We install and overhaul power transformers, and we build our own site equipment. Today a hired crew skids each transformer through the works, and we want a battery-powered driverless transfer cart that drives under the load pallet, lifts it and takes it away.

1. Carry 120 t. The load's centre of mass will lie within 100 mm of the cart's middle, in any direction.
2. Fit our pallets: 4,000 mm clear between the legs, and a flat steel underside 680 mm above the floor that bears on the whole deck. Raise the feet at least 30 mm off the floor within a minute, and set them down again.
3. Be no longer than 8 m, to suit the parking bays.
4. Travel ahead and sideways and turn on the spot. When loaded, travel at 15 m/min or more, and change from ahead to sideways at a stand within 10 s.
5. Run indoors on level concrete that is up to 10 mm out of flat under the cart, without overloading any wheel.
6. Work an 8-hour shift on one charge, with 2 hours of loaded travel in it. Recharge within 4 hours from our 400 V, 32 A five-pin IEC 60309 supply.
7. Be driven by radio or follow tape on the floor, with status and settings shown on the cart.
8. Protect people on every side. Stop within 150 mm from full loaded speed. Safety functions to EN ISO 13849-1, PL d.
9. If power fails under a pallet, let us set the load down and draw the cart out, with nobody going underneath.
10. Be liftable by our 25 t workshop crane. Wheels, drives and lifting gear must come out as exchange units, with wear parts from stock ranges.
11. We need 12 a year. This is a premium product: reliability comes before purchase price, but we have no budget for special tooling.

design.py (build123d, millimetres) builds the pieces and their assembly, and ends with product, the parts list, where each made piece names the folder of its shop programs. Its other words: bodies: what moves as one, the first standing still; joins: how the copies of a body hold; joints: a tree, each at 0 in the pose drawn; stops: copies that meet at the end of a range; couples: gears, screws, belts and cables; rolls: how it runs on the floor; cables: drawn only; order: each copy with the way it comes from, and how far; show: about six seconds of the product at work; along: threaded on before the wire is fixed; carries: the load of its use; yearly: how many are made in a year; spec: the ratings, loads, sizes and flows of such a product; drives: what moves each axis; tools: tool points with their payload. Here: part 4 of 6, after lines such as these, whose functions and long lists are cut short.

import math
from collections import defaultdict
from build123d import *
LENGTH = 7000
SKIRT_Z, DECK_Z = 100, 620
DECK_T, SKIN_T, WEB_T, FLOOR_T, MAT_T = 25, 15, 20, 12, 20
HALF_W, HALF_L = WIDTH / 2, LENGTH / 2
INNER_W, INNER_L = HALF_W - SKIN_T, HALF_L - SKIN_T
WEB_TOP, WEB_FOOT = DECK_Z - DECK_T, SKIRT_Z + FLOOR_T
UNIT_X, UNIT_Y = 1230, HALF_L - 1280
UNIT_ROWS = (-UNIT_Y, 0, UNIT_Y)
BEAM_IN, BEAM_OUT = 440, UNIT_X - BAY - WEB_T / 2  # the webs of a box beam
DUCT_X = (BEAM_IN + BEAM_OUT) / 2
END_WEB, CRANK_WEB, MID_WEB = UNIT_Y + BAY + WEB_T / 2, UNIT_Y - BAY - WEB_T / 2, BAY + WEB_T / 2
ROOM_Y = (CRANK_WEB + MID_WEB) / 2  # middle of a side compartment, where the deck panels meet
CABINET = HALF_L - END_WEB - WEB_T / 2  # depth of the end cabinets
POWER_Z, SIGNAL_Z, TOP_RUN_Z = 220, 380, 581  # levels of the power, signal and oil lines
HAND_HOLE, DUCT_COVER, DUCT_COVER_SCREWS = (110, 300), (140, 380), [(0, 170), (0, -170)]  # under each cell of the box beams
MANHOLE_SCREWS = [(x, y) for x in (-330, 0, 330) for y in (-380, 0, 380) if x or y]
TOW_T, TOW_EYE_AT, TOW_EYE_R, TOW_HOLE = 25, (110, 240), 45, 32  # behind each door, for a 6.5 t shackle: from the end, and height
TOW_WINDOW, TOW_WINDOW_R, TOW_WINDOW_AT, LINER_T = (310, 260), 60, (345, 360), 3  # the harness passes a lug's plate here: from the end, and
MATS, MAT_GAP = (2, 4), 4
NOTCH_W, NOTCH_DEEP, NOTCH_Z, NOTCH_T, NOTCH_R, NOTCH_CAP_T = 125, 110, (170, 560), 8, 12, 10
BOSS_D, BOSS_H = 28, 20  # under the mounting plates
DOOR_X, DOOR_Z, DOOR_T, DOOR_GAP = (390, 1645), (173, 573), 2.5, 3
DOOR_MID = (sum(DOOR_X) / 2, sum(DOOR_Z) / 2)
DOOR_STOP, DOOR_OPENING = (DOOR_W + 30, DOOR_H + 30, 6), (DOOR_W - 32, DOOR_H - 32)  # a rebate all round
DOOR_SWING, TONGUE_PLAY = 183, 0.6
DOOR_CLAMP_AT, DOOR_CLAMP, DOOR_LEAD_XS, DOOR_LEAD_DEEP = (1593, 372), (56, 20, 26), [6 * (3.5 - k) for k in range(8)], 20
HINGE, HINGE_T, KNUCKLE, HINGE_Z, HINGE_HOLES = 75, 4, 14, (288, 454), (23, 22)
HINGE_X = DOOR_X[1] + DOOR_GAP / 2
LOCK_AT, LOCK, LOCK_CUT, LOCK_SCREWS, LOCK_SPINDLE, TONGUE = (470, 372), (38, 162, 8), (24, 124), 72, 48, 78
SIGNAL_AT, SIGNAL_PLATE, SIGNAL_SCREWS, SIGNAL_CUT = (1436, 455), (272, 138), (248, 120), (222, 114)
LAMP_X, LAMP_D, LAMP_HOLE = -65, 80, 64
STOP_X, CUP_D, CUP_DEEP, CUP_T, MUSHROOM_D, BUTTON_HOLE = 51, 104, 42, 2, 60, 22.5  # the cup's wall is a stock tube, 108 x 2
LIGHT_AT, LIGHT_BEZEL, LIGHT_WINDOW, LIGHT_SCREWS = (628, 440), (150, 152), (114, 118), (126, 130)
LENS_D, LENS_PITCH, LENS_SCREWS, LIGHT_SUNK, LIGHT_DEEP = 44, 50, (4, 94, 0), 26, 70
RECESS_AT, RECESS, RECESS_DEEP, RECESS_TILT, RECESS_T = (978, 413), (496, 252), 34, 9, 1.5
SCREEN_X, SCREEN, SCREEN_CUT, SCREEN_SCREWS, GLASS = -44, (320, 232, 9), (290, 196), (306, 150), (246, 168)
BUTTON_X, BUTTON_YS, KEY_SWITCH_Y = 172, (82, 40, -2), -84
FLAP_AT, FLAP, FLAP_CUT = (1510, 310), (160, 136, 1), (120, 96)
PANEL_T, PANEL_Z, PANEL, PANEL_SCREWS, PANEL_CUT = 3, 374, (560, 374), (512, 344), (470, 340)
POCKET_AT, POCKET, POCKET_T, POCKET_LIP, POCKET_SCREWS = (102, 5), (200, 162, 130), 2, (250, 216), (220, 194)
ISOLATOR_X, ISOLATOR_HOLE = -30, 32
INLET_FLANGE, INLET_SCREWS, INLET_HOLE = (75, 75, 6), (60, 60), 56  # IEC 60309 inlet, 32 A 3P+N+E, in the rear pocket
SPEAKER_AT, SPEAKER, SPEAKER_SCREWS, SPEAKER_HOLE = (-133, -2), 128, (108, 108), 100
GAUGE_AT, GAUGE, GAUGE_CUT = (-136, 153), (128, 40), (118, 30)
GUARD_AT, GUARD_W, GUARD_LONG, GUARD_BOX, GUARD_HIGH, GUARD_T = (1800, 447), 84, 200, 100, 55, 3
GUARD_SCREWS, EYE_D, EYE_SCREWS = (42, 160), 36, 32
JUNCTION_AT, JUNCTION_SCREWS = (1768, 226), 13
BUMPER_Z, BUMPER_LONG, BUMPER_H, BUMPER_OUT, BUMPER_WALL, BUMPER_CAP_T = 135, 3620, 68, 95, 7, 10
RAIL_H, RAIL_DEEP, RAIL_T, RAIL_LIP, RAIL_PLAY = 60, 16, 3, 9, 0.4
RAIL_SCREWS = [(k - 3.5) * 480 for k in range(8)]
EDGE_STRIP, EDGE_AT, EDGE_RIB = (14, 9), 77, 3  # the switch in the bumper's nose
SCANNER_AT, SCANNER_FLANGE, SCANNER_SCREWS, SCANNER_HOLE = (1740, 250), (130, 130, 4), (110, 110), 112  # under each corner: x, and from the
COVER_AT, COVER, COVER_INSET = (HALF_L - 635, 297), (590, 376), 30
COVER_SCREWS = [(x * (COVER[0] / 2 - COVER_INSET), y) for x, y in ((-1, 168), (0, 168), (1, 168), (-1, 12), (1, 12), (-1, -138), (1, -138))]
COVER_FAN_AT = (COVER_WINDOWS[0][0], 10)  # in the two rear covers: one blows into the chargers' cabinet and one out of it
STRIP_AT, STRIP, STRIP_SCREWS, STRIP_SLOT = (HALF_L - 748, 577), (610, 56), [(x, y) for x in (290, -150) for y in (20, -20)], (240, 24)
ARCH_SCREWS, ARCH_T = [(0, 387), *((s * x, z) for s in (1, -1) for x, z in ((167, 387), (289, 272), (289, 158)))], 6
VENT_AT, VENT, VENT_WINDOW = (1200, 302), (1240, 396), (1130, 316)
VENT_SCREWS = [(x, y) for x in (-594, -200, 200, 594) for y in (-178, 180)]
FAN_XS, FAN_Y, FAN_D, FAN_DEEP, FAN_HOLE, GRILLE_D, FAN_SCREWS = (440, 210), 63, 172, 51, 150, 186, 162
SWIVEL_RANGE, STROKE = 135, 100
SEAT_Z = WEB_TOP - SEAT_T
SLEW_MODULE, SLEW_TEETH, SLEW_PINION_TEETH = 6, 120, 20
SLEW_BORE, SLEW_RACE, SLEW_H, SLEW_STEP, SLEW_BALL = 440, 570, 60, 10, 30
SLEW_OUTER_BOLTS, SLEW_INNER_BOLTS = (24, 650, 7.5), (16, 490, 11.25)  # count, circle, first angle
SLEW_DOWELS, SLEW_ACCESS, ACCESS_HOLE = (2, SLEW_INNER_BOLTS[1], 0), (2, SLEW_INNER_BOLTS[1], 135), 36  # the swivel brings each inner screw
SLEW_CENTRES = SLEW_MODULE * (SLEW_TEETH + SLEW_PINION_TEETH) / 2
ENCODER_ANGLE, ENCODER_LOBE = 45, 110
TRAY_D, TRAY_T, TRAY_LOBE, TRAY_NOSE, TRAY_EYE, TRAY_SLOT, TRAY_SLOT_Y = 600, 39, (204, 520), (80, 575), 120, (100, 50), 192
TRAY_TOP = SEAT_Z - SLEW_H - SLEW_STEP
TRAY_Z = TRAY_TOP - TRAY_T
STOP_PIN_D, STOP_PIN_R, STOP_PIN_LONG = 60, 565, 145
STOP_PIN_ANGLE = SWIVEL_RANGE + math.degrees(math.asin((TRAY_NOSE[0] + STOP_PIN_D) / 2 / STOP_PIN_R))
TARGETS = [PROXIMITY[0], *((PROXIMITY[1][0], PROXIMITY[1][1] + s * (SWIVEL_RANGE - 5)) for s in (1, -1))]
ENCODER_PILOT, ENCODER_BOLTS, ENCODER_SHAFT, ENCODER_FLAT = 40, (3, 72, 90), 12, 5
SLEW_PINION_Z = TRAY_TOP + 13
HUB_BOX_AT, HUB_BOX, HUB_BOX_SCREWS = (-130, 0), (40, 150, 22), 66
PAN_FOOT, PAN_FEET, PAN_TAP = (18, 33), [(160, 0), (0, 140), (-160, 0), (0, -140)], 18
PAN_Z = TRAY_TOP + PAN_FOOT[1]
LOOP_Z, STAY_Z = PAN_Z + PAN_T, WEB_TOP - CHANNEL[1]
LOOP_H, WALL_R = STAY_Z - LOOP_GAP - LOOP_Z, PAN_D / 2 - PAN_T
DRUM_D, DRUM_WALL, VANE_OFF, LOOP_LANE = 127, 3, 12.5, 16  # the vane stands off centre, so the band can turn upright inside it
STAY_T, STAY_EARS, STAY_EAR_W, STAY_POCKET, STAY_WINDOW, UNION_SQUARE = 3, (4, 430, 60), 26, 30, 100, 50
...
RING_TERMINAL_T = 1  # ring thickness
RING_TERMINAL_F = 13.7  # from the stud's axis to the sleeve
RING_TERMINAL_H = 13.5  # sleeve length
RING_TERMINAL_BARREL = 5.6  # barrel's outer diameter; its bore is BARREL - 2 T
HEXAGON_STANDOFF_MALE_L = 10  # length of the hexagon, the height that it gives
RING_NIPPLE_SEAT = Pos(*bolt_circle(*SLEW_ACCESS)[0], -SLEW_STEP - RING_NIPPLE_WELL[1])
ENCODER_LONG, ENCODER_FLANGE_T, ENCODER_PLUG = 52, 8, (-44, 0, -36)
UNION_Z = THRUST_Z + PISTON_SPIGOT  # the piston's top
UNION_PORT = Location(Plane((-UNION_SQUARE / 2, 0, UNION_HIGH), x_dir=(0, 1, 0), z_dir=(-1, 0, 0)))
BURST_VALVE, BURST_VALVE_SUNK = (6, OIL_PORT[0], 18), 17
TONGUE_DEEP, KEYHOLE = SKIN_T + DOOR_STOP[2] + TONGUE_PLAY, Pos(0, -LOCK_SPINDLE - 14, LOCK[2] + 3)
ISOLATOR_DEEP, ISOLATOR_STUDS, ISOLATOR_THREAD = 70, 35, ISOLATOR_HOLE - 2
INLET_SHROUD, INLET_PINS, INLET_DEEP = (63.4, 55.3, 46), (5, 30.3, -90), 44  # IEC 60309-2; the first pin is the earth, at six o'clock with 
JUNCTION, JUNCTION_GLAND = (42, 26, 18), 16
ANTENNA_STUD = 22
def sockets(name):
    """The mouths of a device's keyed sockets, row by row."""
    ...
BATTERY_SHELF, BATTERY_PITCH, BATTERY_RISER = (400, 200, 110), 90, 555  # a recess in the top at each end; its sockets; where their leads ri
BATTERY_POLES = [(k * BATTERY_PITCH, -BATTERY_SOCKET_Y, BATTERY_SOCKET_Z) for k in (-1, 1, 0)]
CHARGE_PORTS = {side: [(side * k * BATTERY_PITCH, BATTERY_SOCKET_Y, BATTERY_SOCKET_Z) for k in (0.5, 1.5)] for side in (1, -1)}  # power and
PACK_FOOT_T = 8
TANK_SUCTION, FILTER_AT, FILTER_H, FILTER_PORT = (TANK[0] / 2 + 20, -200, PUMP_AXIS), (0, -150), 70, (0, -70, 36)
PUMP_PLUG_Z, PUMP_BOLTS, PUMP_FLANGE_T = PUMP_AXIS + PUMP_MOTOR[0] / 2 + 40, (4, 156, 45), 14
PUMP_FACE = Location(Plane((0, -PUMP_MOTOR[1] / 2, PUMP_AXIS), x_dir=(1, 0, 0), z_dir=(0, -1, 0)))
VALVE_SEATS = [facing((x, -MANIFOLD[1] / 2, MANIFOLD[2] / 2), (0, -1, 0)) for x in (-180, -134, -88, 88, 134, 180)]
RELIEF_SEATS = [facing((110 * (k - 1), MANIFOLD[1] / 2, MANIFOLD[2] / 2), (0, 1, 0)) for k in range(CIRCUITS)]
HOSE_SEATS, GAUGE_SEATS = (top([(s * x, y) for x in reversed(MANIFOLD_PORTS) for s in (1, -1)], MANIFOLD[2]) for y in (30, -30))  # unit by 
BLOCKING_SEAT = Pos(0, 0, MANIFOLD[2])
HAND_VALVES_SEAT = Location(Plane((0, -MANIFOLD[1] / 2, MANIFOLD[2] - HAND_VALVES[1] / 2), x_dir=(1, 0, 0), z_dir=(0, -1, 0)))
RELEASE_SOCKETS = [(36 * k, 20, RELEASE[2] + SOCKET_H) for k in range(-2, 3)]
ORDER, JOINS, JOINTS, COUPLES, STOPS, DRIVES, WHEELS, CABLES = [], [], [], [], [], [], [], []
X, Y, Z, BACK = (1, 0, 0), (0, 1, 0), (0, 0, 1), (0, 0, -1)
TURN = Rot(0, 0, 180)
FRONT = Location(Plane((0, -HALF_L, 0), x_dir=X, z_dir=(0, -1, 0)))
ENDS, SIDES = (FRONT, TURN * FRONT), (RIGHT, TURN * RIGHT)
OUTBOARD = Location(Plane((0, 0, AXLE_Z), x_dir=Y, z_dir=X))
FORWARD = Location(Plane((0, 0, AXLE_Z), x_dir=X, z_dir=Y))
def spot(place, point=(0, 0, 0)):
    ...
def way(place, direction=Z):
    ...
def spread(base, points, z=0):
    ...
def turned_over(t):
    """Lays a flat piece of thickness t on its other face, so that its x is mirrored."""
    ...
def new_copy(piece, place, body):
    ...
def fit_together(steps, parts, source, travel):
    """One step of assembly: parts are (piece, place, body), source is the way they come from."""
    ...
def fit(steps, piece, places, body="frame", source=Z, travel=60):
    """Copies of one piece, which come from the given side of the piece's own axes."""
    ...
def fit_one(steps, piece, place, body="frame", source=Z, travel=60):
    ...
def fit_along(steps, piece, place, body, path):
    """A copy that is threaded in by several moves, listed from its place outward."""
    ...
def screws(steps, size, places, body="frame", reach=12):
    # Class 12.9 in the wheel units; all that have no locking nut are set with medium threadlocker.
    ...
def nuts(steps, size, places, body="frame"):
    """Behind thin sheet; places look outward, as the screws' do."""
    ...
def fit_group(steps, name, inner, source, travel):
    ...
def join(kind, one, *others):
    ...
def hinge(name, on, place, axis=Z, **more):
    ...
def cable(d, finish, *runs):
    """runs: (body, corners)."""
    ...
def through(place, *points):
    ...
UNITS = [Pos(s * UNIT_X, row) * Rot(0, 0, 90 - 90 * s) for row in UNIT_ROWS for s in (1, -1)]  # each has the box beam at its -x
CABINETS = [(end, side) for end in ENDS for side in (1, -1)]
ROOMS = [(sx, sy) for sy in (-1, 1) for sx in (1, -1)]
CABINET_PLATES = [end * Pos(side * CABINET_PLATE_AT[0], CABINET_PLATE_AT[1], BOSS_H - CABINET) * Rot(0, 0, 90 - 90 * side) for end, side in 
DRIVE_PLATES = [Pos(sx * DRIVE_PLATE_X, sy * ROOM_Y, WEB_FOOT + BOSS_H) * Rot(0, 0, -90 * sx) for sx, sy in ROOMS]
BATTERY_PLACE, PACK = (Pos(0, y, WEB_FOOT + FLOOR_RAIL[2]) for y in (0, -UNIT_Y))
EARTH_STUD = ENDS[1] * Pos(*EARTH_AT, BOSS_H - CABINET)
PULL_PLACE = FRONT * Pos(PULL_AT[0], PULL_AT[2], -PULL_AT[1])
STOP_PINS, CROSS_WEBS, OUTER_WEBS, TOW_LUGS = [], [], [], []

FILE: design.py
def weld_body(steps):
    # The body lies on its deck. The floors go on last, and are welded to the box beams from outside the boxes: from the wheel bays, and through hatches and manholes.
    # The boxes are primed while open, and sprayed through their hand holes.
    # Every plate is MAG welded to each plate that it meets; only the main seams are listed
    middle = fit_one(steps, "Middle deck", Pos(0, 0, WEB_TOP))
    front, rear = (fit_one(steps, "End deck", turn * Pos(0, 0, WEB_TOP)) for turn in (TURN, Pos()))
    decks = {-1: front, 0: middle, 1: rear}
    join("weld", middle, front, rear)
    for k, unit in enumerate(UNITS):
        pins = fit(steps, "Stop pin", spread(unit, [polar(STOP_PIN_R, 90 + s * STOP_PIN_ANGLE) for s in (1, -1)], WEB_TOP - STOP_PIN_LONG), source=BACK)
        STOP_PINS.append(pins)
        ring = fit_one(steps, "Seat", unit * Pos(0, 0, SEAT_Z), source=BACK)
        join("weld", decks[k // 2 - 1], ring, *pins)
    webs = {}
    for s, end in zip((-1, 1), ENDS):
        for piece, y, deck in (("Cross web", MID_WEB, middle), ("Cranked web", CRANK_WEB, decks[s]), ("Cross web", END_WEB, decks[s])):
            place = end * Pos(0, 0, y - WEB_T / 2 - HALF_L)
            webs[s * y] = fit_one(steps, piece, place, source=(0, -1, 0), travel=WEB_H + 20)
            join("weld", deck, webs[s * y])
            CROSS_WEBS.append((webs[s * y], place, y))
    long_webs = {}
    for s, side in zip((1, -1), SIDES):
        for x in (BEAM_IN, BEAM_OUT):
            place = side * Pos(0, 0, x - WEB_T / 2 - HALF_W)
            long_webs[s * x] = fit_one(steps, "Long web", place, source=(0, -1, 0), travel=WEB_H + 20)
            join("weld", long_webs[s * x], *decks.values(), *webs.values())
        OUTER_WEBS.append((long_webs[s * BEAM_OUT], place))
    for k, plate in enumerate(CABINET_PLATES):
        join("weld", webs[END_WEB if k > 1 else -END_WEB], *fit(steps, "Boss", spread(plate, corners(CABINET_BOSSES), -BOSS_H)))
    join("weld", webs[END_WEB], fit_one(steps, "Boss", EARTH_STUD * Pos(0, 0, -BOSS_H)))
    skins = {}  # by side and row
    for sx, side in zip((1, -1), SIDES):
        skins[sx, 0] = fit_one(steps, "Middle side plate", side * Pos(0, 0, -SKIN_T))
        join("weld", skins[sx, 0], middle, webs[MID_WEB], webs[-MID_WEB])
        for s in (1, -1):
            place = side * Pos(0, 0, -SKIN_T) * (Pos() if s == sx else turned_over(SKIN_T))
            skins[sx, s], = fit_together(steps, [("End side plate", place, "frame")], way(side), 60)
            join("weld", skins[sx, s], skins[sx, 0], decks[s], webs[s * END_WEB])
    for s, end in zip((-1, 1), ENDS):
        plate = fit_one(steps, "End plate", end * Pos(0, 0, -SKIN_T))
        join("weld", plate, decks[s], skins[1, s], skins[-1, s])
        join("weld", plate, *fit(steps, "Door stop", spread(end, both_sides([DOOR_MID]), -SKIN_T - DOOR_STOP[2]), source=BACK))
        for side, piece in ((1, "Right notch wall"), (-1, "Left notch wall")):
            cap = end * Pos(side * (INNER_W - NOTCH_CAP[0] / 2), NOTCH_Z[0] - NOTCH_CAP_T, -SKIN_T - NOTCH_CAP[1] / 2) * Rot(-90, 0, 0)
            block = end * Pos(side * (HALF_W - NOTCH_W), DECK_Z, -NOTCH_DEEP) * Rot(90, 0, 0) * (Pos() if side > 0 else turned_over(DECK_Z - NOTCH_Z[1]))
            for name, place, source in ((piece, end, BACK), ("Notch cap", cap, BACK), ("Corner block", block, Z)):
                join("weld", fit_together(steps, [(name, place, "frame")], source, WEB_H)[0], plate, skins[-side * s, s])
        inner = []
        floor = fit_one(inner, "Cabinet floor", Rot(0, 0, 90 + 90 * s) * Pos(0, CABINET_FLOOR / 2 - INNER_L, SKIRT_Z))
        places = [end * Pos(x + TOW_T / 2, WEB_FOOT, -CABINET) * Rot(0, -90, 0) for x in (BEAM_OUT, -BEAM_OUT)]
        for lug, place in zip(fit(inner, "Tow lug", places, source=Y), places):
            join("weld", lug, floor, webs[s * END_WEB], decks[s])  # to web and deck through the door's opening
            TOW_LUGS.append((lug, place))
        if end is FRONT:
            join("weld", floor, fit_one(inner, "Handle post", PULL_PLACE, source=Y, travel=200))
        fit_group(steps, floor.lower(), inner, BACK, WEB_H + 20)
        join("weld", floor, plate, webs[s * END_WEB], skins[1, s], skins[-1, s])
    inner = []
    floor = fit_one(inner, "Centre floor", Pos(0, 0, SKIRT_Z))
    for place in (BATTERY_PLACE, PACK):
        join("weld", floor, *fit(inner, "Floor rail", spread(place, both_sides([(FLOOR_RAIL_SCREWS[0] / 2, 0)]), -FLOOR_RAIL[2])))
    fit_group(steps, "centre floor", inner, BACK, 60)
    join("weld", floor, *long_webs.values(), *(web for y, web in webs.items() if abs(y) < END_WEB))
    for (sx, sy), plate in zip(ROOMS, DRIVE_PLATES):
        inner, side_floor = [], Pos(0, 0, SKIRT_Z) * Rot(0, 0, 90 - 90 * sy) * (Pos() if sx == sy else turned_over(FLOOR_T))
        name = fit_one(inner, "Side floor", side_floor)
        join("weld", name, floor, skins[sx, 0], skins[sx, sy], webs[sy * MID_WEB], *fit(inner, "Boss", spread(plate, corners(DRIVE_BOSSES), -BOSS_H)))
        fit_group(steps, name.lower(), inner, BACK, 60)


# ---------------------------------------------------------------- a wheel unit
def gearmotor(steps, kind, drive, flange, body, label, turn):
    """A gearmotor on its flange, and then its pinion from the other side: its output and its rotor turn on hinges of their own."""
    motor, spline, shaft, rotor = flange * drive["input"], flange * Rot(0, 0, turn), f"{label} pinion", f"{label} rotor"
    back, on_shaft = motor * Pos(0, 0, -drive["gearbox"] - drive["motor"]), spline * Pos(0, 0, SHAFT_COLLAR[1])
    parts = [("gearbox case", flange, body), ("gearbox output", spline, shaft), ("motor stator", motor, body),
             ("motor rotor", motor, rotor), ("motor brake", back, body), ("motor encoder", back * Pos(0, 0, -BRAKE_LONG), body)]
    _, output, stator, magnets, _, _ = fit_together(steps, [(f"{kind} {piece}", place, on) for piece, place, on in parts], way(flange, BACK), 110)
    screws(steps, "Screw M12x40", [p * FLIP for p in spread(flange, bolt_circle(*GEARBOX_BOLTS), -GEARBOX_FLANGE_T)], body)
    pinion = fit_one(steps, "Drive pinion" if kind == "Wheel" else "Steering pinion", on_shaft, shaft, travel=SHAFT_END)
    if kind == "Steering":
        screws(steps, "Set screw M8x10", [on_shaft * facing((0, SPLINE[1] / 2 + 10, PINION_SCREW_Z), Y)], shaft)
    hinge(shaft, body, flange)
    hinge(rotor, body, motor * Pos(0, 0, -drive["gearbox"]))
    COUPLES.append({"follows": rotor, "drive": shaft, "ratio": drive["ratio"], "between": [magnets, output], "unit": True})
    return pinion, [stator, magnets]


def geared_drive(joint, motor, drive, last_stage, motors=1):
    ratio = drive["ratio"] * last_stage
    rated = round(motors * drive["newton_metres"] * ratio * drive["efficiency"])
    DRIVES.append({"joint": joint, "by": motor, "rated": rated, "peak": round(rated * drive["overload"]), "speed": round(3000 * 6 / ratio, 1), "brake": True})


def cheek_group(steps, side, rocker, label, driven):
    inner, face = [], side * Pos(0, 0, CHEEK_FACE)
    cheek = fit_one(inner, "Cheek", side * Pos(0, 0, CHEEK_X), rocker)
    fit_one(inner, "Axle", face * Pos(0, 0, -AXLE_SEAT), rocker, travel=30)
    screws(inner, "Screw M16x60", spread(face, bolt_circle(*AXLE_BOLTS), AXLE_FLANGE[1] - AXLE_SEAT), rocker)
    if driven:
        join("press", cheek, fit_one(inner, "Needle bearing", face * Pos(MOTOR_AT, 0, -NEEDLE[2]), rocker))
        join("press", cheek, fit_one(inner, "Idler pin", face * Pos(IDLER_AT, 0, -IDLER_PIN_SEAT), rocker))
        join("press", cheek, fit_one(inner, "Dowel 10x30", face * Pos(*CASE_DOWEL_AT, -CASE_DOWEL[1] / 2), rocker))
    fit_group(steps, label + " cheek", inner, way(side), 40)
    screws(steps, "Screw M20x60", spread(face, CHEEK_BOLTS, -COUNTERBORE[20][1]), rocker)
    return cheek


def wheel_train(steps, side, rocker, wheel, driven, forward):
    """Hub, gears, gearmotor, case and wheel on one cheek. forward is 1 where the axle points to +x."""
    at = lambda z, x=0: side * Pos(x, 0, z)
    hinge(wheel, rocker, at(TRACK / 2), (0, 0, forward))
    inner = []
    hub = fit_one(inner, "Hub", at(HUB_X), wheel)
    place = at(BEARING_XS[0]) * FLIP
    join("press", hub, fit_together(inner, [("Bearing cup", place, wheel), ("Bearing cone", place, rocker)], way(place), 100)[0])
    join("press", hub, fit_one(inner, "Hub seal", at(HUB_SEAL_BACK - HUB_SEAL[2]), wheel, BACK))
    if driven:
        gear = fit_one(inner, "Wheel gear", at(GEAR_X), wheel, BACK)
        screws(inner, "Screw M10x45", [p * FLIP for p in spread(side, bolt_circle(*GEAR_BOLTS), GEAR_X + COUNTERBORE[10][1])], wheel)
    fit_group(steps, wheel + " hub", inner, way(side), 360)
    place = at(BEARING_XS[1])
    join("press", hub, fit_together(steps, [("Bearing cup", place, wheel), ("Bearing cone", place, rocker)], way(place), 80)[0])
    fit_one(steps, "Lock nut", at(BEARING_XS[1] + BEARING[2]), rocker, travel=40)
    if driven:
        idler, pinion = wheel + " idler", wheel + " pinion"
        small, motor = gearmotor(steps, "Wheel", WHEEL_DRIVE, at(CHEEK_X, MOTOR_AT), rocker, wheel, 180)
        inner = []
        between = fit_one(inner, "Idler", at(GEAR_X - IDLER_BOSS[1], IDLER_AT) * Rot(0, 0, 180 / IDLER_TEETH), idler)
        join("press", between, fit_one(inner, "Idler bush", at(GEAR_X, IDLER_AT), idler))
        fit_group(steps, idler, inner, way(side), 80)
        hinge(idler, rocker, at(GEAR_X + GEAR_W / 2, IDLER_AT))
        COUPLES.append({"follows": idler, "drive": wheel, "ratio": -forward * GEAR_TEETH / IDLER_TEETH, "between": [between, gear]})
        COUPLES.append({"follows": pinion, "drive": idler, "ratio": -IDLER_TEETH / PINION_TEETH, "between": [small, between]})
        inner, lid = [], CHEEK_FACE + CASE_H
        case = fit_one(inner, "Gear case", at(CHEEK_FACE), rocker)
        join("press", case, fit_one(inner, "Case seal", at(lid) * FLIP, rocker, BACK))
        fit(inner, "Grease plug", spread(side, [CASE_PLUG], lid), rocker)
        fit_group(steps, wheel + " case", inner, way(side), 360)
        screws(steps, "Screw M8x70", spread(side, case_screws(), lid - COUNTERBORE[8][1]), rocker)
        inner, place = [], at(CHEEK_FACE + CASE_DEEP, MOTOR_AT)
        join("press", fit_one(inner, "Pinion cap", place, rocker), fit_one(inner, "Needle bearing", place, rocker, BACK))
        fit_group(steps, pinion + " cap", inner, way(side), 40)
        screws(steps, "Screw M8x30", spread(place, bolt_circle(*PINION_CAP_BOLTS), length_of(PINION_CAP_SHAPE)), rocker)
        # The speed is the loaded one, 1 km/h; empty, the motors run on to 4200 rpm for 1.5 km/h.
        geared_drive(wheel, motor, WHEEL_DRIVE, GEAR_TEETH / PINION_TEETH)
    fit_one(steps, "Wheel key", side * Location(Plane((0, HUB_D / 2 - WHEEL_KEY[3], HUB_X + WHEEL_KEY_AT), x_dir=Z, z_dir=Y)), wheel, travel=30)
    _, tread = fit_together(steps, [("Wheel centre", at(WHEEL_X), wheel), ("Wheel tread", at(WHEEL_X), wheel)], way(side), 300)
    fit_one(steps, "Hub cap", at(HUB_END - CAP_SPIGOT), wheel, travel=30)
    screws(steps, "Screw M10x30", spread(side, bolt_circle(*CAP_BOLTS), HUB_END + CAP_T), wheel)
    WHEELS.append([wheel, tread])

def lower_carrier(steps, unit, swivel, lift):
    at = lambda z: unit * Pos(0, 0, z)
    carrier = fit_one(steps, "Lower carrier", at(CARRIER_Z), lift)
    for turn in (Pos(), TURN):
        place = unit * turn * FORWARD * Pos(0, 0, PIN_Y)
        join("press", carrier, fit_one(steps, "Rocker pin", place, lift, travel=100))
        screws(steps, "Screw M12x40", [place * Pos(0, 0, PIN_GRIP)], lift, reach=length_of(PIN_SHAPE))
    low, high = CARRIER_Z + GUIDE_SUNK, CARRIER_TOP - ROD_WIPER[1]
    for z in (low, high - GUIDE_BUSH[2]):
        join("press", carrier, *fit(steps, "Guide bush", spread(unit, corners(RODS), z), lift, travel=130))
    join("press", carrier, *fit(steps, "Rod wiper", spread(unit, corners(RODS), high), lift, travel=20))
    join("press", carrier, *fit(steps, "Rod wiper", [p * FLIP for p in spread(unit, corners(RODS), low)], lift, travel=40))
    spacer = unit * Pos(*STROKE_SENSOR_AT, CARRIER_TOP - SPACER_SUNK)
    join("glue", carrier, fit_together(steps, [("Magnet spacer", spacer, lift), ("Stroke magnet", spacer * Pos(0, 0, MAGNET_SPACER), lift)], Z, 30)[0])
    barrel = fit_one(steps, "Barrel", at(BARREL_Z), lift, travel=190)
    inner = []
    piston = fit_one(inner, "Piston", at(PISTON_Z), swivel)
    # The cup is stretched into its groove and grips the groove's floor all round.
    join("press", piston, fit_one(inner, "Piston seal", at(PISTON_Z + PISTON_SEAL_Z + SEAL_ROOM / 2), swivel, BACK, 40))
    inner.append({"put": [new_copy("Guide band", at(PISTON_Z + GUIDE_BAND_Z + BAND_ROOM / 2), swivel)], "in_place": "wound"})
    fit_one(inner, "Burst valve", at(UNION_Z - BURST_VALVE_SUNK - BURST_VALVE[2]), swivel)
    fit_group(steps, lift + " piston", inner, Z, 190)
    inner, gland_z = [], PISTON_Z + PISTON_H + STROKE
    gland = fit_one(inner, "Gland", at(gland_z), lift)
    join("press", gland, fit_one(inner, "Wiper", at(gland_z + GLAND_SPIGOT + GLAND_T - WIPER[1]), lift))
    inner.append({"put": [new_copy("Gland band", at(gland_z + GLAND_BAND_Z + BAND_ROOM / 2), lift)], "in_place": "wound"})
    fit_one(inner, "Breather", at(gland_z) * BREATHER_SEAT, lift, travel=20)
    fit_group(steps, lift + " gland", inner, Z, 170)
    screws(steps, "Screw M10x80", spread(unit, bolt_circle(*CYLINDER_BOLTS), gland_z + GLAND_SPIGOT + GLAND_T), lift)
    fit_together(steps, [("Thrust shaft washer", at(THRUST_Z), swivel), ("Thrust housing washer", at(THRUST_Z), swivel)], Z, 100)
    # The wheels stay on the floor and the body rises; here the frame is the link that stands still
    JOINTS.append({"name": lift, "type": "slide", "on": swivel, "moves": lift, "at": spot(at(CARRIER_TOP)), "axis": BACK, "range": [0, STROKE]})
    STOPS.extend([{"joint": lift, "at": 0, "between": [piston, barrel]}, {"joint": lift, "at": STROKE, "between": [piston, gland]}])
    area = math.pi * CYLINDER_BORE ** 2 / 4  # 15 MPa working, 20 MPa at the pump's relief valve
    # Single acting: the body's weight brings it down, and what holds it is its circuit's shut seat valves, not a brake
    DRIVES.append({"joint": lift, "by": [barrel, piston], "rated": round(15 * area), "peak": round(20 * area), "speed": 3.3, "brake": True})
    return carrier


ENCODER_PLACE = Pos(*ENCODER_AT, TRAY_Z) * Rot(0, 0, ENCODER_ANGLE - 90)


def tray_group(steps, unit, swivel, driven):
    inner, at = [], lambda z, point=(0, 0): unit * Pos(*point, z)
    tray = fit_one(inner, "Tray", at(TRAY_Z), swivel)
    join("press", tray, *fit(inner, "Tray entry", [at(TRAY_Z, (0, TRAY_SLOT_Y)), at(TRAY_Z + ENTRY_T, (0, -TRAY_SLOT_Y)) * FLIP], swivel, BACK, 30))
    fit(inner, "Guide rod", spread(unit, corners(RODS), ROD_FOOT), swivel, travel=470)
    screws(inner, "Screw M12x40", spread(unit, ROD_SCREWS, TRAY_TOP + ROD_HEAD[1]), swivel)
    fit(inner, "Spring stack", spread(unit, corners(RODS), TRAY_Z - SPRING_H), swivel, BACK, 430)
    fit_one(inner, "Upper carrier", at(UPPER_Z), swivel, BACK, 410)
    fit(inner, "Shoulder screw", [p * FLIP for p in spread(unit, HANGERS, TRAY_Z)], swivel, travel=100)
    rings = []
    outer, turning = fit_together(rings, [("Slewing outer ring", at(SEAT_Z), "frame"), ("Slewing inner ring", at(SEAT_Z), swivel)], Z, 10)
    # The inner ring lies on a packing while its dowels are pressed home, so the balls bear none of the force.
    join("press", turning, *fit(rings, "Dowel 20x40", spread(unit, bolt_circle(*SLEW_DOWELS), TRAY_TOP - DOWEL[1] / 2), swivel, BACK, 70))
    screws(rings, "Button screw M10x10", [p * FLIP for p in spread(unit, [polar(*p) for p in TARGETS], SEAT_Z - SLEW_H)])
    fit_one(rings, "Grease nipple", at(SEAT_Z) * RING_NIPPLE_SEAT, swivel, travel=20)
    fit_group(inner, swivel + " ring", rings, Z, 60)
    screws(inner, "Screw M20x70", spread(unit, bolt_circle(*SLEW_INNER_BOLTS), SEAT_Z - SLEW_STEP - COUNTERBORE[20][1]), swivel)
    fit(inner, "Proximity sensor", spread(unit, SENSOR_HOLES[1:], TRAY_Z), swivel, BACK)
    fit_one(inner, "Sensor hub", at(TRAY_TOP, HUB_BOX_AT), swivel, travel=80)
    screws(inner, "Screw M5x30", spread(unit, HUB_BOX_HOLES, TRAY_TOP + HUB_BOX[2]), swivel)
    fit_one(inner, "Stroke sensor", at(TRAY_TOP, STROKE_SENSOR_AT), swivel, travel=400)
    encoder, mesh, ratio = swivel + " encoder", Rot(0, 0, 180 / SLEW_PINION_TEETH), SLEW_TEETH / SLEW_PINION_TEETH
    place = unit * ENCODER_PLACE
    fit_together(inner, [("Angle encoder", place, swivel), ("Angle encoder shaft", place * mesh, encoder)], BACK, 110)
    screws(inner, "Screw M5x16", [p * FLIP for p in spread(place, bolt_circle(*ENCODER_BOLTS), -ENCODER_FLANGE_T)], swivel)
    on_shaft = place * Pos(0, 0, SLEW_PINION_Z - TRAY_Z) * mesh
    pinion = fit_one(inner, "Encoder pinion", on_shaft, encoder, travel=70)
    screws(inner, "Set screw M6x16", [on_shaft * facing((ENCODER_FLAT + 16, 0, SET_SCREW_Z), X)], encoder)
    hinge(encoder, swivel, place)
    COUPLES.append({"follows": encoder, "drive": swivel, "ratio": ratio, "between": [pinion, outer]})
    # Turning on the spot under the rated load takes 15.3 kN m for six seconds: 13.5 to scrub the treads, 1.4 to roll them, 0.4 in the ring.
    # A driven unit is swivelled by its two wheel motors, run against each other (7.6 kN m, 20.8 at peak), and held by their brakes;
    # that goes through the floor, so its swivel is listed without a drive
    if not driven:
        for letter, turn in zip("ab", (TURN, Pos())):
            label = f"{swivel} steering {letter}"
            pinion, motor = gearmotor(inner, "Steering", STEER_DRIVE, unit * turn * Pos(0, SLEW_CENTRES, TRAY_Z), swivel, label, 180 / SLEW_PINION_TEETH)
            COUPLES.append({"follows": label + " pinion", "drive": swivel, "ratio": ratio, "between": [pinion, outer]})
        # The torques are those of both gearmotors, of which one is named
        geared_drive(swivel, motor, STEER_DRIVE, ratio, len(STEER_ATS))
    fit_group(steps, swivel + " tray", inner, Z, 410)
    fit_one(steps, "Support ring", at(UPPER_Z + UPPER[2]), swivel, travel=80)
    fit_one(steps, "Circlip", at(CIRCLIP_Z), swivel, travel=80)
    return tray


def cable_loop(steps, unit, swivel):
    """All of it goes in through the lid's hole. The band is wound into the pan before the stay is lowered on it."""
    inner, at = [], lambda z, point=(0, 0): unit * Pos(*point, z)
    floor = fit_one(inner, "Pan floor", at(PAN_Z), swivel)
    join("weld", floor, *fit(inner, "Pan foot", spread(unit, PAN_FEET, TRAY_TOP), swivel, BACK))  # TIG tacks, as on the stay
    join("weld", floor, *(fit_one(inner, piece, at(LOOP_Z), swivel) for piece in ("Pan fence", "Pan wall")))
    fit_group(steps, swivel + " pan", inner, Z, 150)
    screws(steps, "Screw M6x40", spread(unit, PAN_FEET, PAN_Z - COUNTERBORE[6][1]), swivel)
    inner = []
    stay = fit_one(inner, "Union stay", at(STAY_Z))
    join("weld", stay, *(fit_one(inner, piece, at(STAY_Z - LOOP_H, (x, 0)), source=BACK) for piece, x in (("Loop drum", 0), ("Loop vane", VANE_OFF))))
    fit_group(steps, stay.lower(), inner, Z, 120)
    screws(steps, "Screw M8x16", spread(unit, bolt_circle(*STAY_EARS), STAY_Z + STAY_T))
    clamp = at(STAY_Z + STAY_T, BAND_CLAMP_AT)
    fit_one(steps, "Band clamp", clamp)
    screws(steps, "Screw M4x8", spread(clamp, BAND_CLAMP_HOLES, BAND_CLAMP_FOOT))
    port = at(UNION_Z) * UNION_PORT
    fit_along(steps, "Hose end", port, "frame", [way(port, (0, 0, SMALL_PORT[2] + 2)), [0, 0, 80]])


def is_driven(number):
    """The middle units are idle, and have steering motors instead."""
    return number not in (3, 4)


def wheel_unit(steps, number):
    unit, driven, inner = UNITS[number - 1], is_driven(number), []
    swivel, lift, rocker = (f"{name} {number}" for name in ("swivel", "lift", "rocker"))
    hinge(swivel, "frame", unit * Pos(0, 0, SEAT_Z - SLEW_H / 2), range=[-SWIVEL_RANGE, SWIVEL_RANGE])
    carrier = lower_carrier(inner, unit, swivel, lift)
    hinge(rocker, lift, unit * FORWARD, range=[-ROCK_RANGE, ROCK_RANGE], holds_by="load")
    for letter, turn in zip("ab", (Pos(), TURN)):
        parts, place = [], unit * turn * FORWARD * Pos(0, 0, BEAM_Y - BEAM_T / 2)
        beam = fit_one(parts, "Rocker beam", place, rocker)
        join("press", beam, fit_one(parts, "Rocker bush", place * Pos(0, 0, -BUSH_OUT), rocker, BACK, 80))
        fit_one(parts, "Grease nipple", place * NIPPLE_SEAT, rocker, travel=20)
        for s in (1, -1):
            join("press", beam, fit_one(parts, "Dowel 20x40", place * facing((s * (CHEEK_X - DOWEL[1] / 2), 0, BEAM_T / 2), (s, 0, 0)), rocker))
        fit_group(inner, f"{rocker} beam {letter}", parts, way(place), 80)
    halves = [(f"wheel {number}{letter}", unit * turn * OUTBOARD) for letter, turn in zip("ab", (Pos(), TURN))]
    cheeks = [cheek_group(inner, side, rocker, wheel, driven) for wheel, side in halves]
    STOPS.extend({"joint": rocker, "at": s * ROCK_RANGE, "between": [cheeks[0], carrier]} for s in (1, -1))
    for wheel, side in halves:
        wheel_train(inner, side, rocker, wheel, driven, round(way(side)[0]))
    tray = tray_group(inner, unit, swivel, driven)
    STOPS.extend({"joint": swivel, "at": s * SWIVEL_RANGE, "between": [tray, pin]} for s, pin in zip((1, -1), STOP_PINS[number - 1]))
    fit_group(steps, f"unit {number}", inner, BACK, 520)
    screws(steps, "Screw M20x70", spread(unit, bolt_circle(*SLEW_OUTER_BOLTS), WEB_TOP))
    union = unit * Pos(0, 0, UNION_Z)
    fit_together(steps, [("Union stem", union, swivel), ("Union housing", union, "frame")], Z, 210)
    cable_loop(steps, unit, swivel)


# ---------------------------------------------------------------- equipment
CABINET_LAYOUTS = [("Power plate", POWER_LAYOUT), ("Control plate", CONTROL_LAYOUT), ("Charger plate", CHARGER_LAYOUT), ("Charger plate", CHARGER_LAYOUT)]
PACK_TOP = PACK * Pos(0, 0, PACK_BASE[2])
TANK_PLACE, MANIFOLD_PLACE, PUMP_MOTOR_PLACE = (PACK_TOP * Pos(*at) for at in (TANK_AT, MANIFOLD_AT, PUMP_AT))
PUMP_PLACE = PUMP_MOTOR_PLACE * PUMP_FACE
FLOOR_SENSORS = [turn * Pos(0, CABINET_FLOOR / 2 - INNER_L, SKIRT_Z) * FLIP for turn in (Pos(), TURN)]
HAND_VALVES_PLACE, RELEASE_PLACE = MANIFOLD_PLACE * HAND_VALVES_SEAT, Pos(RELEASE_AT[0], RELEASE_AT[1] - HALF_L, WEB_FOOT)
SCANNERS = [end * Pos(side * SCANNER_AT[0], SKIRT_Z, -SCANNER_AT[1]) * Rot(90, 0, 0) for end, side in CABINETS]


MOUNTED = []  # for each cabinet and then each compartment: the free sockets of its devices


def mounting_plate(piece, place, layout):
    inner, free = [], defaultdict(list)
    plate = fit_one(inner, piece, place)
    MOUNTED.append(free)
    for name, at in layout:
        fit_one(inner, name, place * Pos(*at, MOUNT_T))
        free[name].append([place * Pos(*at, MOUNT_T) * Pos(*mouth) for mouth in sockets(name)])
        screws(inner, "Screw M6x10", spread(place, device_screws(name, at), MOUNT_T + FOOT_T))
    return plate, inner


def equipment(steps):
    for (piece, layout), place in zip(CABINET_LAYOUTS, CABINET_PLATES):
        plate, inner = mounting_plate(piece, place, layout)
        if piece == "Control plate":
            holes = shifted(BOARD_HOLES, BOARD_AT)
            fit(inner, "Standoff", spread(place, holes, MOUNT_T))
            fit_one(inner, "Valve board", place * Pos(*BOARD_AT, MOUNT_T + HEXAGON_STANDOFF_MALE_L))
            screws(inner, "Screw M3x6", spread(place, holes, MOUNT_T + HEXAGON_STANDOFF_MALE_L + BOARD[2]))
        fit_group(steps, plate.lower(), inner, way(place), CABINET + 20)
        screws(steps, "Screw M8x20", spread(place, corners(CABINET_BOSSES), MOUNT_T))
    fit_together(steps, [("Earth lug", EARTH_STUD, "frame"), ("Earth lug sleeve", EARTH_STUD, "frame")], way(EARTH_STUD), 60)
    screws(steps, "Screw M8x16", [EARTH_STUD * Pos(0, 0, RING_TERMINAL_T)])
    for (sx, _), place in zip(ROOMS, DRIVE_PLATES):
        plate, inner = mounting_plate("Drive plate", place, DRIVE_LAYOUT)
        ORDER.append({"group": plate.lower(), "steps": inner})
        steps.append({"put": ["@" + plate.lower()], "path": [[0, 0, 60], [sx * 600, 0, 0]]})
        screws(steps, "Screw M8x20", spread(place, corners(DRIVE_BOSSES), MOUNT_T))
    inner = []
    fit_one(inner, "Power pack base", PACK)
    fit_together(inner, [("Oil tank", TANK_PLACE, "frame"), ("Return filter", TANK_PLACE * Pos(*FILTER_AT, TANK[2]), "frame")], Z, 60)
    fit_one(inner, "Pump motor", PUMP_MOTOR_PLACE, travel=320)
    fit_one(inner, "Gear pump", PUMP_PLACE)
    screws(inner, "Screw M8x30", spread(PUMP_PLACE, bolt_circle(*PUMP_BOLTS), PUMP_FLANGE_T), reach=200)
    block = []
    fit_one(block, "Manifold", MANIFOLD_PLACE)
    for piece, seats in (("Seat valve", VALVE_SEATS), ("Seat valve", [BLOCKING_SEAT]), ("Relief valve", RELIEF_SEATS), ("Pressure sensor", GAUGE_SEATS), ("Hose end", HOSE_SEATS)):
        fit(block, piece, [MANIFOLD_PLACE * place for place in seats])
    fit_one(block, "Hand valves", HAND_VALVES_PLACE, travel=80)
    screws(block, "Screw M8x70", spread(HAND_VALVES_PLACE, corners(HAND_VALVE_SCREWS), HAND_VALVES[2]))
    fit_group(inner, "manifold", block, Z, 320)
    screws(inner, "Screw M8x16", spread(PACK_TOP, sum(PACK_SCREWS.values(), []), PACK_FOOT_T), reach=360)
    fit_group(steps, "power pack", inner, Z, 520)
    screws(steps, "Screw M12x25", spread(PACK_TOP, corners(FLOOR_RAIL_SCREWS)))
    for place in FLOOR_SENSORS:
        fit_one(steps, "Tape sensor", place)
        screws(steps, "Screw M6x40", spread(place, both_sides([(TAPE_SCREWS, 0)]), TAPE_SENSOR[2]))
        fit_one(steps, "Antenna", place * Pos(ANTENNA_X, 0))
        moves = [(0, 0, -250), (-ANTENNA_X, 0, 0), (0, CABINET, 0)]
        fit_along(steps, "Antenna nut", place * Pos(ANTENNA_X, 0, -FLOOR_T) * FLIP, "frame", [way(place, move) for move in moves])
    for place in SCANNERS:
        fit_one(steps, "Floor scanner", place, travel=80)
        screws(steps, "Button screw M6x16", spread(place, corners(SCANNER_SCREWS), SCANNER_FLANGE[2]))
    fit_along(steps, "Brake release", RELEASE_PLACE, "frame", [[0, 0, 120], [0, -300, 0]])
    screws(steps, "Screw M8x30", [p * FLIP for p in spread(RELEASE_PLACE, both_sides([(RELEASE_SCREWS, 0)]), -FLOOR_T)])
    fit_one(steps, "Pull handle", PULL_PLACE * Pos(0, 0, PULL_POST[1]), travel=220)
    fit_along(steps, "Pull nut", PULL_PLACE * FLIP, "frame", [[0, 40, 0], [0, 0, 80], [0, -300, 0]])
    for piece, openings, holes in (("Duct cover", HAND_HOLES, DUCT_COVER_SCREWS), ("Manhole cover", MANHOLES, MANHOLE_SCREWS)):
        for place in under(openings, SKIRT_Z):
            fit_one(steps, piece, place)
            screws(steps, "Button screw M8x16", spread(place, holes, PANEL_T))
    fit_one(steps, "Battery", BATTERY_PLACE, travel=520)
    screws(steps, "Screw M12x25", spread(BATTERY_PLACE, corners(FLOOR_RAIL_SCREWS), BATTERY_FOOT[1]))


# ---------------------------------------------------------------- doors, panels and covers
def recess_place(end):
    return end * Pos(-RECESS_AT[0], RECESS_AT[1], -DOOR_T - RECESS_DEEP) * Rot(-RECESS_TILT, 0, 0)


def signal_place(end, side):
    return end * Pos(side * SIGNAL_AT[0], SIGNAL_AT[1]) * Rot(0, 0, 90 - 90 * side)


def panel_button(steps, piece, place, t, body):
    fit_one(steps, piece, place, body)
    fit_one(steps, piece + " contacts", place * Pos(0, 0, -t), body, BACK)


def hang_door(steps, number):
    (end, side), inner = CABINETS[number - 1], []
    body, latch, control = f"door {number}", f"latch {number}", number == 2
    at = lambda point, z=0: end * Pos(side * point[0], point[1], z)
    door = fit_one(inner, "Control door" if control else "Right door" if side > 0 else "Left door", end, body)
    if control:
        recess = recess_place(end)
        join("weld", door, fit_together(inner, [("Screen recess", recess, body)], way(end, BACK), 60)[0], fit_one(inner, "Blanking plate", at(FLAP_AT), body))  # TIG tacks
        screen = recess * Pos(SCREEN_X, 0)
        front = screen * Pos(0, 4, SCREEN[2])
        join("glue", *fit_together(inner, [("Touchscreen", screen, body), ("Touchscreen front", front, body), ("Touchscreen glass", front * Pos(0, -4), body)], way(screen), 100))
        screws(inner, "Screw M4x8", [p * FLIP for p in spread(screen, corners(SCREEN_SCREWS), -RECESS_T)], body)
        for piece, y in (*(("Push button", y) for y in BUTTON_YS), ("Key switch", KEY_SWITCH_Y)):
            panel_button(inner, piece, recess * Pos(BUTTON_X, y), RECESS_T, body)
    parts, signal = [], signal_place(end, side)
    plate = fit_one(parts, "Signal plate", signal, body)
    sunk = signal * Pos(STOP_X, 0, -CUP_DEEP)
    cup = fit_one(parts, "Stop cup", sunk, body, BACK)
    join("weld", cup, plate, fit_one(parts, "Cup floor", sunk, body, BACK))  # TIG
    panel_button(parts, "Stop button", signal * Pos(STOP_X, 0, -CUP_DEEP), CUP_T, body)
    fit_one(parts, "Status lamp", signal * Pos(LAMP_X, 0, DOOR_T), body)
    fit_one(parts, "Status lamp nut", signal * Pos(LAMP_X, 0) * FLIP, body)
    fit_group(inner, body + " signals", parts, way(end), 110)
    screws(inner, "Button screw M6x16", spread(signal, corners(SIGNAL_SCREWS), DOOR_T), body)
    nuts(inner, "M6", spread(signal, corners(SIGNAL_SCREWS), -DOOR_T), body)
    light = at(LIGHT_AT, -DOOR_T)
    lenses = [("Headlight lens", p, body) for p in spread(light, corners((LENS_PITCH, LENS_PITCH)), -LIGHT_SUNK)]
    fit_together(inner, [("Headlight", light, body), *lenses], way(end, BACK), 40)
    screws(inner, "Button screw M4x8", spread(light, bolt_circle(*LENS_SCREWS), -LIGHT_SUNK), body)
    fit_one(inner, "Light bezel", at(LIGHT_AT), body)
    screws(inner, "Button screw M6x12", spread(at(LIGHT_AT), corners(LIGHT_SCREWS), DOOR_T), body)
    lock, spindle = "Black lock" if control else "Lock", at(LOCK_AT) * Pos(0, LOCK_SPINDLE)
    key = [("Door key", at(LOCK_AT) * KEYHOLE, body)] * (number == 1)
    housing, handle, *_ = fit_together(inner, [(lock + " housing", at(LOCK_AT), body), (lock + " handle", spindle, latch), *key], way(end), 40)
    screws(inner, "Screw M4x8", [p * FLIP for p in spread(at(LOCK_AT), [(0, LOCK_SCREWS), (0, -LOCK_SCREWS)], -DOOR_T)], body)
    for z in HINGE_Z:
        place = at((HINGE_X, z)) * Rot(0, 0, 90 - 90 * side)
        fit_together(inner, [("Hinge fixed leaf", place, "frame"), ("Hinge moving leaf", place, body)], way(end), 30)
    screws(inner, "Countersunk screw M6x16", [at(p, HINGE_T) for p in hinge_screws(-1)], body)
    nuts(inner, "M6", [at(p, -DOOR_T) for p in hinge_screws(-1)], body)
    join("glue", door, fit_one(inner, "Door clamp", at(DOOR_CLAMP_AT, -DOOR_T), body, BACK), fit_one(inner, "Door seal", at(DOOR_MID, -DOOR_T), body, BACK, 110))
    fit_group(steps, body, inner, way(end), 140)
    screws(steps, "Countersunk screw M6x12", [at(p, HINGE_T) for p in hinge_screws(1)])
    moves = [(0, 0, -30), (-side * LOCK_AT[0], 0, 0), (0, 0, 200)]
    fit_along(steps, lock + " tongue", spindle * Rot(0, 0, 90 - 90 * side), latch, [way(end, move) for move in moves])
    hinge(body, "frame", at((HINGE_X, DOOR_MID[1]), KNUCKLE / 2), (0, side, 0), range=[0, DOOR_SWING], after={latch: 90})
    hinge(latch, body, spindle, (0, 0, side), range=[0, 90], holds_by=[housing, handle])


def panel_place(end):
    return end * Pos(0, PANEL_Z, PANEL_T)


def pocket_floor(end):
    return panel_place(end) * Pos(POCKET_AT[0] + ISOLATOR_X, POCKET_AT[1], -POCKET[2])

def dress_end(steps, end):
    inner, face, floor = [], panel_place(end), pocket_floor(end)
    panel = fit_one(inner, "Middle panel", face * Pos(0, 0, -PANEL_T))
    fit_one(inner, "Pocket" if end is FRONT else "Charging pocket", face * Pos(*POCKET_AT), travel=150)
    screws(inner, "Button screw M6x16", spread(face, corners(POCKET_SCREWS, POCKET_AT), POCKET_T))
    nuts(inner, "M6", spread(face, corners(POCKET_SCREWS, POCKET_AT), -PANEL_T))
    if end is FRONT:
        fit_one(inner, "Isolator", floor * Pos(0, 0, -POCKET_T), source=BACK)
        fit_one(inner, "Isolator nut", floor, travel=150)
        fit_one(inner, "Isolator key", floor * Pos(0, 0, 22 - POCKET_T) * Rot(0, 0, 20), travel=150)
    else:
        fit_one(inner, "Charging socket", floor, travel=220)
        screws(inner, "Button screw M4x16", spread(floor, corners(INLET_SCREWS), INLET_FLANGE[2]))
        nuts(inner, "M4", spread(floor, corners(INLET_SCREWS), -POCKET_T))
    fit_one(inner, "Speaker", face * Pos(*SPEAKER_AT))
    screws(inner, "Button screw M4x12", spread(face, corners(SPEAKER_SCREWS, SPEAKER_AT), 3))
    nuts(inner, "M4", spread(face, corners(SPEAKER_SCREWS, SPEAKER_AT), -PANEL_T))
    gauge = fit_one(inner, "Battery gauge", face * Pos(*GAUGE_AT))
    join("clamp", gauge, fit_one(inner, "Gauge clamp", face * Pos(*GAUGE_AT, -PANEL_T), source=BACK))
    fit_group(steps, panel.lower(), inner, way(end), 220)
    screws(steps, "Button screw M8x16", spread(face, corners(PANEL_SCREWS)))
    for side in (1, -1):
        inner, place = [], end * Pos(side * GUARD_AT[0], GUARD_AT[1], -NOTCH_DEEP) * Rot(0, 0, 90 - 90 * side)
        guard = fit_one(inner, "Sensor guard", place)
        fit_one(inner, "Corner laser", place * Pos(0, 0, GUARD_HIGH - GUARD_T), source=BACK)
        screws(inner, "Button screw M4x8", spread(place, both_sides([(EYE_SCREWS, 0)]), GUARD_HIGH))
        fit_group(steps, guard.lower(), inner, way(end), 130)
        screws(steps, "Bolt M8x12", spread(place, corners(GUARD_SCREWS), GUARD_T))
        place = end * Pos(side * JUNCTION_AT[0], JUNCTION_AT[1], -NOTCH_DEEP)
        fit_one(steps, "Edge junction", place, travel=130)
        screws(steps, "Screw M5x25", spread(place, both_sides([(JUNCTION_SCREWS, 0)]), JUNCTION[2]))
    inner, place = [], end * Pos(0, BUMPER_Z)
    fit_one(steps, "Bumper rail", place)
    screws(steps, "Button screw M6x12", spread(place, [(x, 0) for x in RAIL_SCREWS], RAIL_T))
    bumper = fit_one(inner, "Bumper", place)
    join("glue", bumper, fit_one(inner, "Edge strip", place * Pos(0, 0, EDGE_AT), source=X, travel=BUMPER_LONG + 20))
    fit_group(steps, bumper.lower(), inner, way(end, X), BUMPER_LONG + 20)
    for s in (1, -1):
        join("glue", bumper, fit_one(steps, "Bumper cap", place * Location(Plane((s * BUMPER_LONG / 2, 0, 0), x_dir=(0, s, 0), z_dir=(s, 0, 0)))))


def dress_side(steps, side):
    for s in (1, -1):
        lay = Pos() if s > 0 else turned_over(PANEL_T)
        at = lambda points, z=PANEL_T: spread(side, [(s * x, y) for x, y in points], z)
        fit_together(steps, [("Cover strip", at([STRIP_AT], 0)[0] * lay, "frame")], way(side), 60)
        screws(steps, "Button screw M5x12", at(shifted(STRIP_SCREWS, STRIP_AT)))
        panels = [("Vent panel", VENT_AT, [(x, FAN_Y) for x in FAN_XS], fan_screws())]
        if at([COVER_AT])[0].position.Y > 0:
            panels.append(("Fan cover", COVER_AT, [COVER_FAN_AT], COVER_FAN_SCREWS))
        else:
            fit(steps, "Side cover", at([COVER_AT], 0))
        for piece, centre, fans, holes in panels:
            inner = []
            panel = fit_one(inner, piece, at([centre], 0)[0] * lay)
            fit(inner, "Fan", at(shifted(fans, centre), 0), source=BACK)
            fit(inner, "Fan grille", at(shifted(fans, centre)))
            screws(inner, "Button screw M4x16", at(shifted(holes, centre), PANEL_T + 4))
            fit_group(steps, panel.lower(), inner, way(side), 80)
        screws(steps, "Button screw M8x16", at(shifted(COVER_SCREWS, COVER_AT) + shifted(VENT_SCREWS, VENT_AT)))
    for row in UNIT_ROWS:
        fit_one(steps, "Arch guard", side * Pos(row, 0))
        screws(steps, "Button screw M8x16", spread(side, shifted(ARCH_SCREWS, (row, 0)), ARCH_T))


def close_deck(steps):
    decks = ("End deck-1", "Middle deck-1", "End deck-2")
    for k, unit in enumerate(UNITS):
        join("rests", fit_one(steps, "Seat lid", unit * Pos(0, 0, WEB_TOP)), f"Seat-{k + 1}")
    for row in UNIT_ROWS:
        join("rests", fit_one(steps, "Hatch", Pos(0, row, WEB_TOP)), "Long web-1", "Long web-3")
    for turn, deck in ((TURN, decks[0]), (Pos(), decks[2])):
        for piece, row, carriers in (("Deck mat", 0.5, (deck, decks[1])), ("Corner mat", 1.5, (deck,))):
            places = [turn * lay * Pos(HALF_W / 2, row * LENGTH / MATS[1]) for lay in (Pos(0, 0, DECK_Z), Pos(0, 0, DECK_Z) * turned_over(MAT_T))]
            for mat in fit(steps, piece, places):
                join("rests", mat, *carriers)


def lay_out():
    body, steps = [], []
    weld_body(body)
    fit_group(steps, "welded body", body, Z, 10)
    for web, place, y in CROSS_WEBS:
        for piece in ["Web entry"] + ["Hose entry"] * (y != END_WEB):
            join("glue", web, *fit(steps, piece, [place, place * turned_over(WEB_T)], travel=30))
        shut = {(0, POWER_Z): "Pull entry", (0, SIGNAL_Z): "Bulkhead entry"} if place.position.Y < PACK.position.Y else {}
        join("press", web, *fit_together(steps, [(shut.get(at, "Duct bush"), place * Pos(*at, WEB_T), "frame") for at in CROSS_DUCTS], way(place), 30))
    for web, place in OUTER_WEBS:
        join("press", web, *fit(steps, "Duct bush", spread(place, LONG_DUCTS, WEB_T), travel=30))
    for lug, place in TOW_LUGS:
        join("glue", lug, fit_one(steps, "Window liner", place * Pos(*on_tow_lug(*TOW_WINDOW_AT)), travel=30))
    for number in range(1, len(UNITS) + 1):
        wheel_unit(steps, number)
    equipment(steps)
    for number in range(1, len(CABINETS) + 1):
        hang_door(steps, number)
    for end in ENDS:
        dress_end(steps, end)
    for side in SIDES:
        dress_side(steps, side)
    close_deck(steps)
    ORDER.extend(steps)


lay_out()


ORANGE, GREY, GREEN, VIOLET, SAFETY, JACKET, EARTH = "orange rubber", "grey rubber", "green rubber", "violet rubber", "yellow rubber", "black rubber", "#9cc21c rubber"
POWER, CONTROL = MOUNTED[:2]
LANES = defaultdict(int)


def socket(devices, name, number=0):
    """The next free socket of a device."""
    return devices[name][number].pop(0)


def lead_out(mouth, long):
    return through(mouth, (0, 0, 0), (0, 0, long))


def lane(name, pitch, count):
    """Cables that share a way lie side by side, in turn."""
    LANES[name] += 1
    return ((LANES[name] - 1) % count - (count - 1) / 2) * pitch


def into_cabinet(mouth, d):
    """From a socket in an end cabinet to the level, in front of the devices, at which this cable crosses the cabinet."""
    start = lead_out(mouth, 120) if way(mouth)[2] else [spot(mouth)]
    x, y, z = start[-1]
    level = END_WEB + 300 + lane(("cabinet", y > 0, d > 10), 25 if d > 10 else 9, 4 if d > 10 else 12) + (110 if d > 10 else 0)
    return [*start, [x, math.copysign(level, y), z]]


def patch(d, finish, one, other):
    """Joins two sockets that look the same way."""
    a = lead_out(one, max(0, Vector(way(one)).dot(other.position - one.position)) + 5 * d + 25 + lane("patch", 6, 5))
    b = lead_out(other, Vector(way(other)).dot(Vector(a[1]) - other.position))
    cable(d, finish, ("frame", a + b[::-1]))


def from_cabinet(mouth, d, x, z):
    """From a socket to the front of the hole at x, z in the cabinet's back wall."""
    *start, level = into_cabinet(mouth, d)
    return [*start, level, [x, level[1], z]]


def in_duct(side, z, d):
    """A free place in one of the round holes of a box beam."""
    name = ("duct", side, z)
    return side * DUCT_X + lane(name, 24 if d > 10 else 12, 3 if d > 10 else 7), z + (0 if d > 10 else 14 * ((LANES[name] - 1) // 7))


def end_to_end(d, finish, front, rear, side, z):
    x, z = in_duct(side, z, d)
    cable(d, finish, ("frame", from_cabinet(front, d, x, z) + from_cabinet(rear, d, x, z)[::-1]))


def to_compartment(d, finish, mouth, room, z, end):
    sx, sy = ROOMS[room]
    x, z = in_duct(sx, z, d)
    down = lead_out(end, SIGNAL_Z - spot(end)[2])
    cable(d, finish, ("frame", [*from_cabinet(mouth, d, x, z), [x, sy * ROOM_Y, z], [sx * (BEAM_OUT + 200), sy * ROOM_Y, z], [sx * (UNIT_X - 100), down[1][1], SIGNAL_Z], *down[::-1]]))


def to_battery(port, x, z):
    """From the web's hole up beside the pack, and over its end into the recess."""
    mouth, riser = spot(BATTERY_PLACE, port), math.copysign(BATTERY_RISER, port[1])
    return [[x, riser, z], [mouth[0], riser, mouth[2]], mouth]


def wire_power():
    plus, minus, monitor = (to_battery(port, x, SIGNAL_Z + z) for port, (x, z) in zip(BATTERY_POLES, BATTERY_WAYS))
    studs = [pocket_floor(FRONT) * Pos(x, 0, -POCKET_T - ISOLATOR_DEEP) * FLIP for x in (-ISOLATOR_STUDS, ISOLATOR_STUDS)]
    stud = spot(studs[0])
    cable(BATTERY_LEAD, ORANGE, ("frame", [*plus[::-1], [plus[0][0], -END_WEB - 80, plus[0][2]], [stud[0], stud[1] + 80, stud[2]], stud]))
    cable(BATTERY_LEAD, ORANGE, ("frame", [*from_cabinet(socket(POWER, "Main contactor"), BATTERY_LEAD, *minus[0][::2]), *minus]))
    fuse, stud = lead_out(socket(POWER, "Main fuse"), 200), spot(studs[1])
    cable(BATTERY_LEAD, ORANGE, ("frame", [stud, [stud[0], fuse[1][1], stud[2]], *fuse[::-1]]))
    patch(BATTERY_LEAD, ORANGE, socket(POWER, "Main fuse"), socket(POWER, "Main contactor"))
    for _ in range(2):
        patch(BATTERY_LEAD, ORANGE, socket(POWER, "Main contactor"), socket(POWER, "Bus bar block"))
    patch(LEAD, ORANGE, socket(POWER, "Precharge unit"), socket(POWER, "Main contactor"))
    patch(LEAD, GREY, socket(POWER, "Precharge unit"), socket(POWER, "Safety IO block"))
    patch(LEAD, GREY, socket(CONTROL, "Safety controller"), socket(POWER, "Main contactor"))
    patch(FEEDER, ORANGE, socket(POWER, "Bus bar block"), socket(POWER, "Pump inverter"))
    patch(DRIVE_LEAD, ORANGE, socket(POWER, "Main contactor"), socket(POWER, "Control fuse"))  # from the battery's side of both poles
    patch(DRIVE_LEAD, ORANGE, socket(POWER, "Control fuse"), socket(POWER, "DC converter"))
    patch(DRIVE_LEAD, GREY, socket(POWER, "DC converter"), socket(CONTROL, "Terminal strip"))
    cable(BUS_CABLE, VIOLET, ("frame", [*from_cabinet(socket(CONTROL, "Motion controller"), BUS_CABLE, *monitor[0][::2]), *monitor]))
    for devices, side in zip(MOUNTED[2:4], (-1, 1)):
        inlet = pocket_floor(ENDS[1]) * Pos(-12 * side, 0, -INLET_DEEP) * FLIP
        start, breaker = spot(inlet), lead_out(socket(devices, "Mains breaker"), 190)
        cable(MAINS_CABLE, JACKET, ("frame", [start, [start[0], breaker[1][1], start[2]], *breaker[::-1]]))
        patch(MOTOR_CABLE, JACKET, socket(devices, "Mains breaker"), socket(devices, "Charger"))
        for port, (x, z), d, finish in zip(CHARGE_PORTS[side], CHARGE_WAYS, (FEEDER, BUS_CABLE), (ORANGE, VIOLET)):
            cable(d, finish, ("frame", from_cabinet(socket(devices, "Charger"), d, side * x, POWER_Z + z) + to_battery(port, side * x, POWER_Z + z)))
        fan = [(side * (HALF_W - FAN_DEEP - out), COVER_AT[0] + COVER_FAN_AT[0], COVER_AT[1] + COVER_FAN_AT[1]) for out in (0, 60)]
        cable(THIN_LEAD, JACKET, ("frame", fan + lead_out(socket(devices, "Safety IO block"), 90)[::-1]))
        patch(LEAD, VIOLET, socket(devices, "Charger"), socket(devices, "Safety IO block"))
    long, high = RING_TERMINAL_F + RING_TERMINAL_H, RING_TERMINAL_BARREL / 2
    pin, pilot = (lead_out(pocket_floor(ENDS[1]) * Pos(0, y, -INLET_DEEP) * FLIP, 60) for y in (-16, 16))
    cable(LEAD, EARTH, ("frame", pin + through(EARTH_STUD, (long + 90, 0, high), (long, 0, high))))
    cable(LEAD, GREY, ("frame", pilot + lead_out(socket(MOUNTED[2], "Safety IO block"), 260)[::-1]))


def wire_controls():
    for name in ("Motion controller", "Safety controller", "Radio receiver"):
        patch(LEAD, GREY, socket(CONTROL, "Terminal strip"), socket(CONTROL, name))
    for name in ("Motion controller", "Radio receiver"):
        patch(LEAD, VIOLET, socket(CONTROL, "Safety controller"), socket(CONTROL, name))
    patch(DRIVE_LEAD, GREY, socket(CONTROL, "Terminal strip"), socket(CONTROL, "Safety relay"))
    patch(ENCODER_CABLE, SAFETY, socket(CONTROL, "Safety controller"), socket(CONTROL, "Safety relay"))
    patch(LEAD, SAFETY, socket(CONTROL, "Safety relay"), socket(POWER, "Pump inverter"))
    patch(BUS_CABLE, VIOLET, socket(CONTROL, "Motion controller"), socket(POWER, "Pump inverter"))
    cable(LEAD, GREY, ("frame", into_cabinet(socket(CONTROL, "Safety IO block"), LEAD) + lead_out(RELEASE_PLACE * Pos(*RELEASE_SOCKETS[-1]), 120)[::-1]))
    for devices in (POWER, CONTROL):
        patch(BUS_CABLE, VIOLET, socket(CONTROL, "Safety controller"), socket(devices, "Safety IO block"))
    for devices, side in zip(MOUNTED[2:4], (-1, 1)):
        end_to_end(BUS_CABLE, VIOLET, socket(CONTROL, "Safety controller"), socket(devices, "Safety IO block"), side, SIGNAL_Z)
    for k, place in enumerate(FLOOR_SENSORS):
        for device, mouth in (("Motion controller", place * FLIP), ("Radio receiver", place * Pos(ANTENNA_X, 0, -ANTENNA_STUD) * FLIP)):
            x, z = in_duct(-1, SIGNAL_Z, LEAD) if k else (spot(mouth)[0], POWER_Z + 60)
            up = lead_out(mouth, z - spot(mouth)[2] + lane("floor sensors", 30, 2))
            way_in = [*from_cabinet(socket(CONTROL, device), LEAD, x, z), [x, up[1][1], z]] if k else into_cabinet(socket(CONTROL, device), LEAD)
            cable(LEAD, JACKET, ("frame", way_in + up[::-1]))
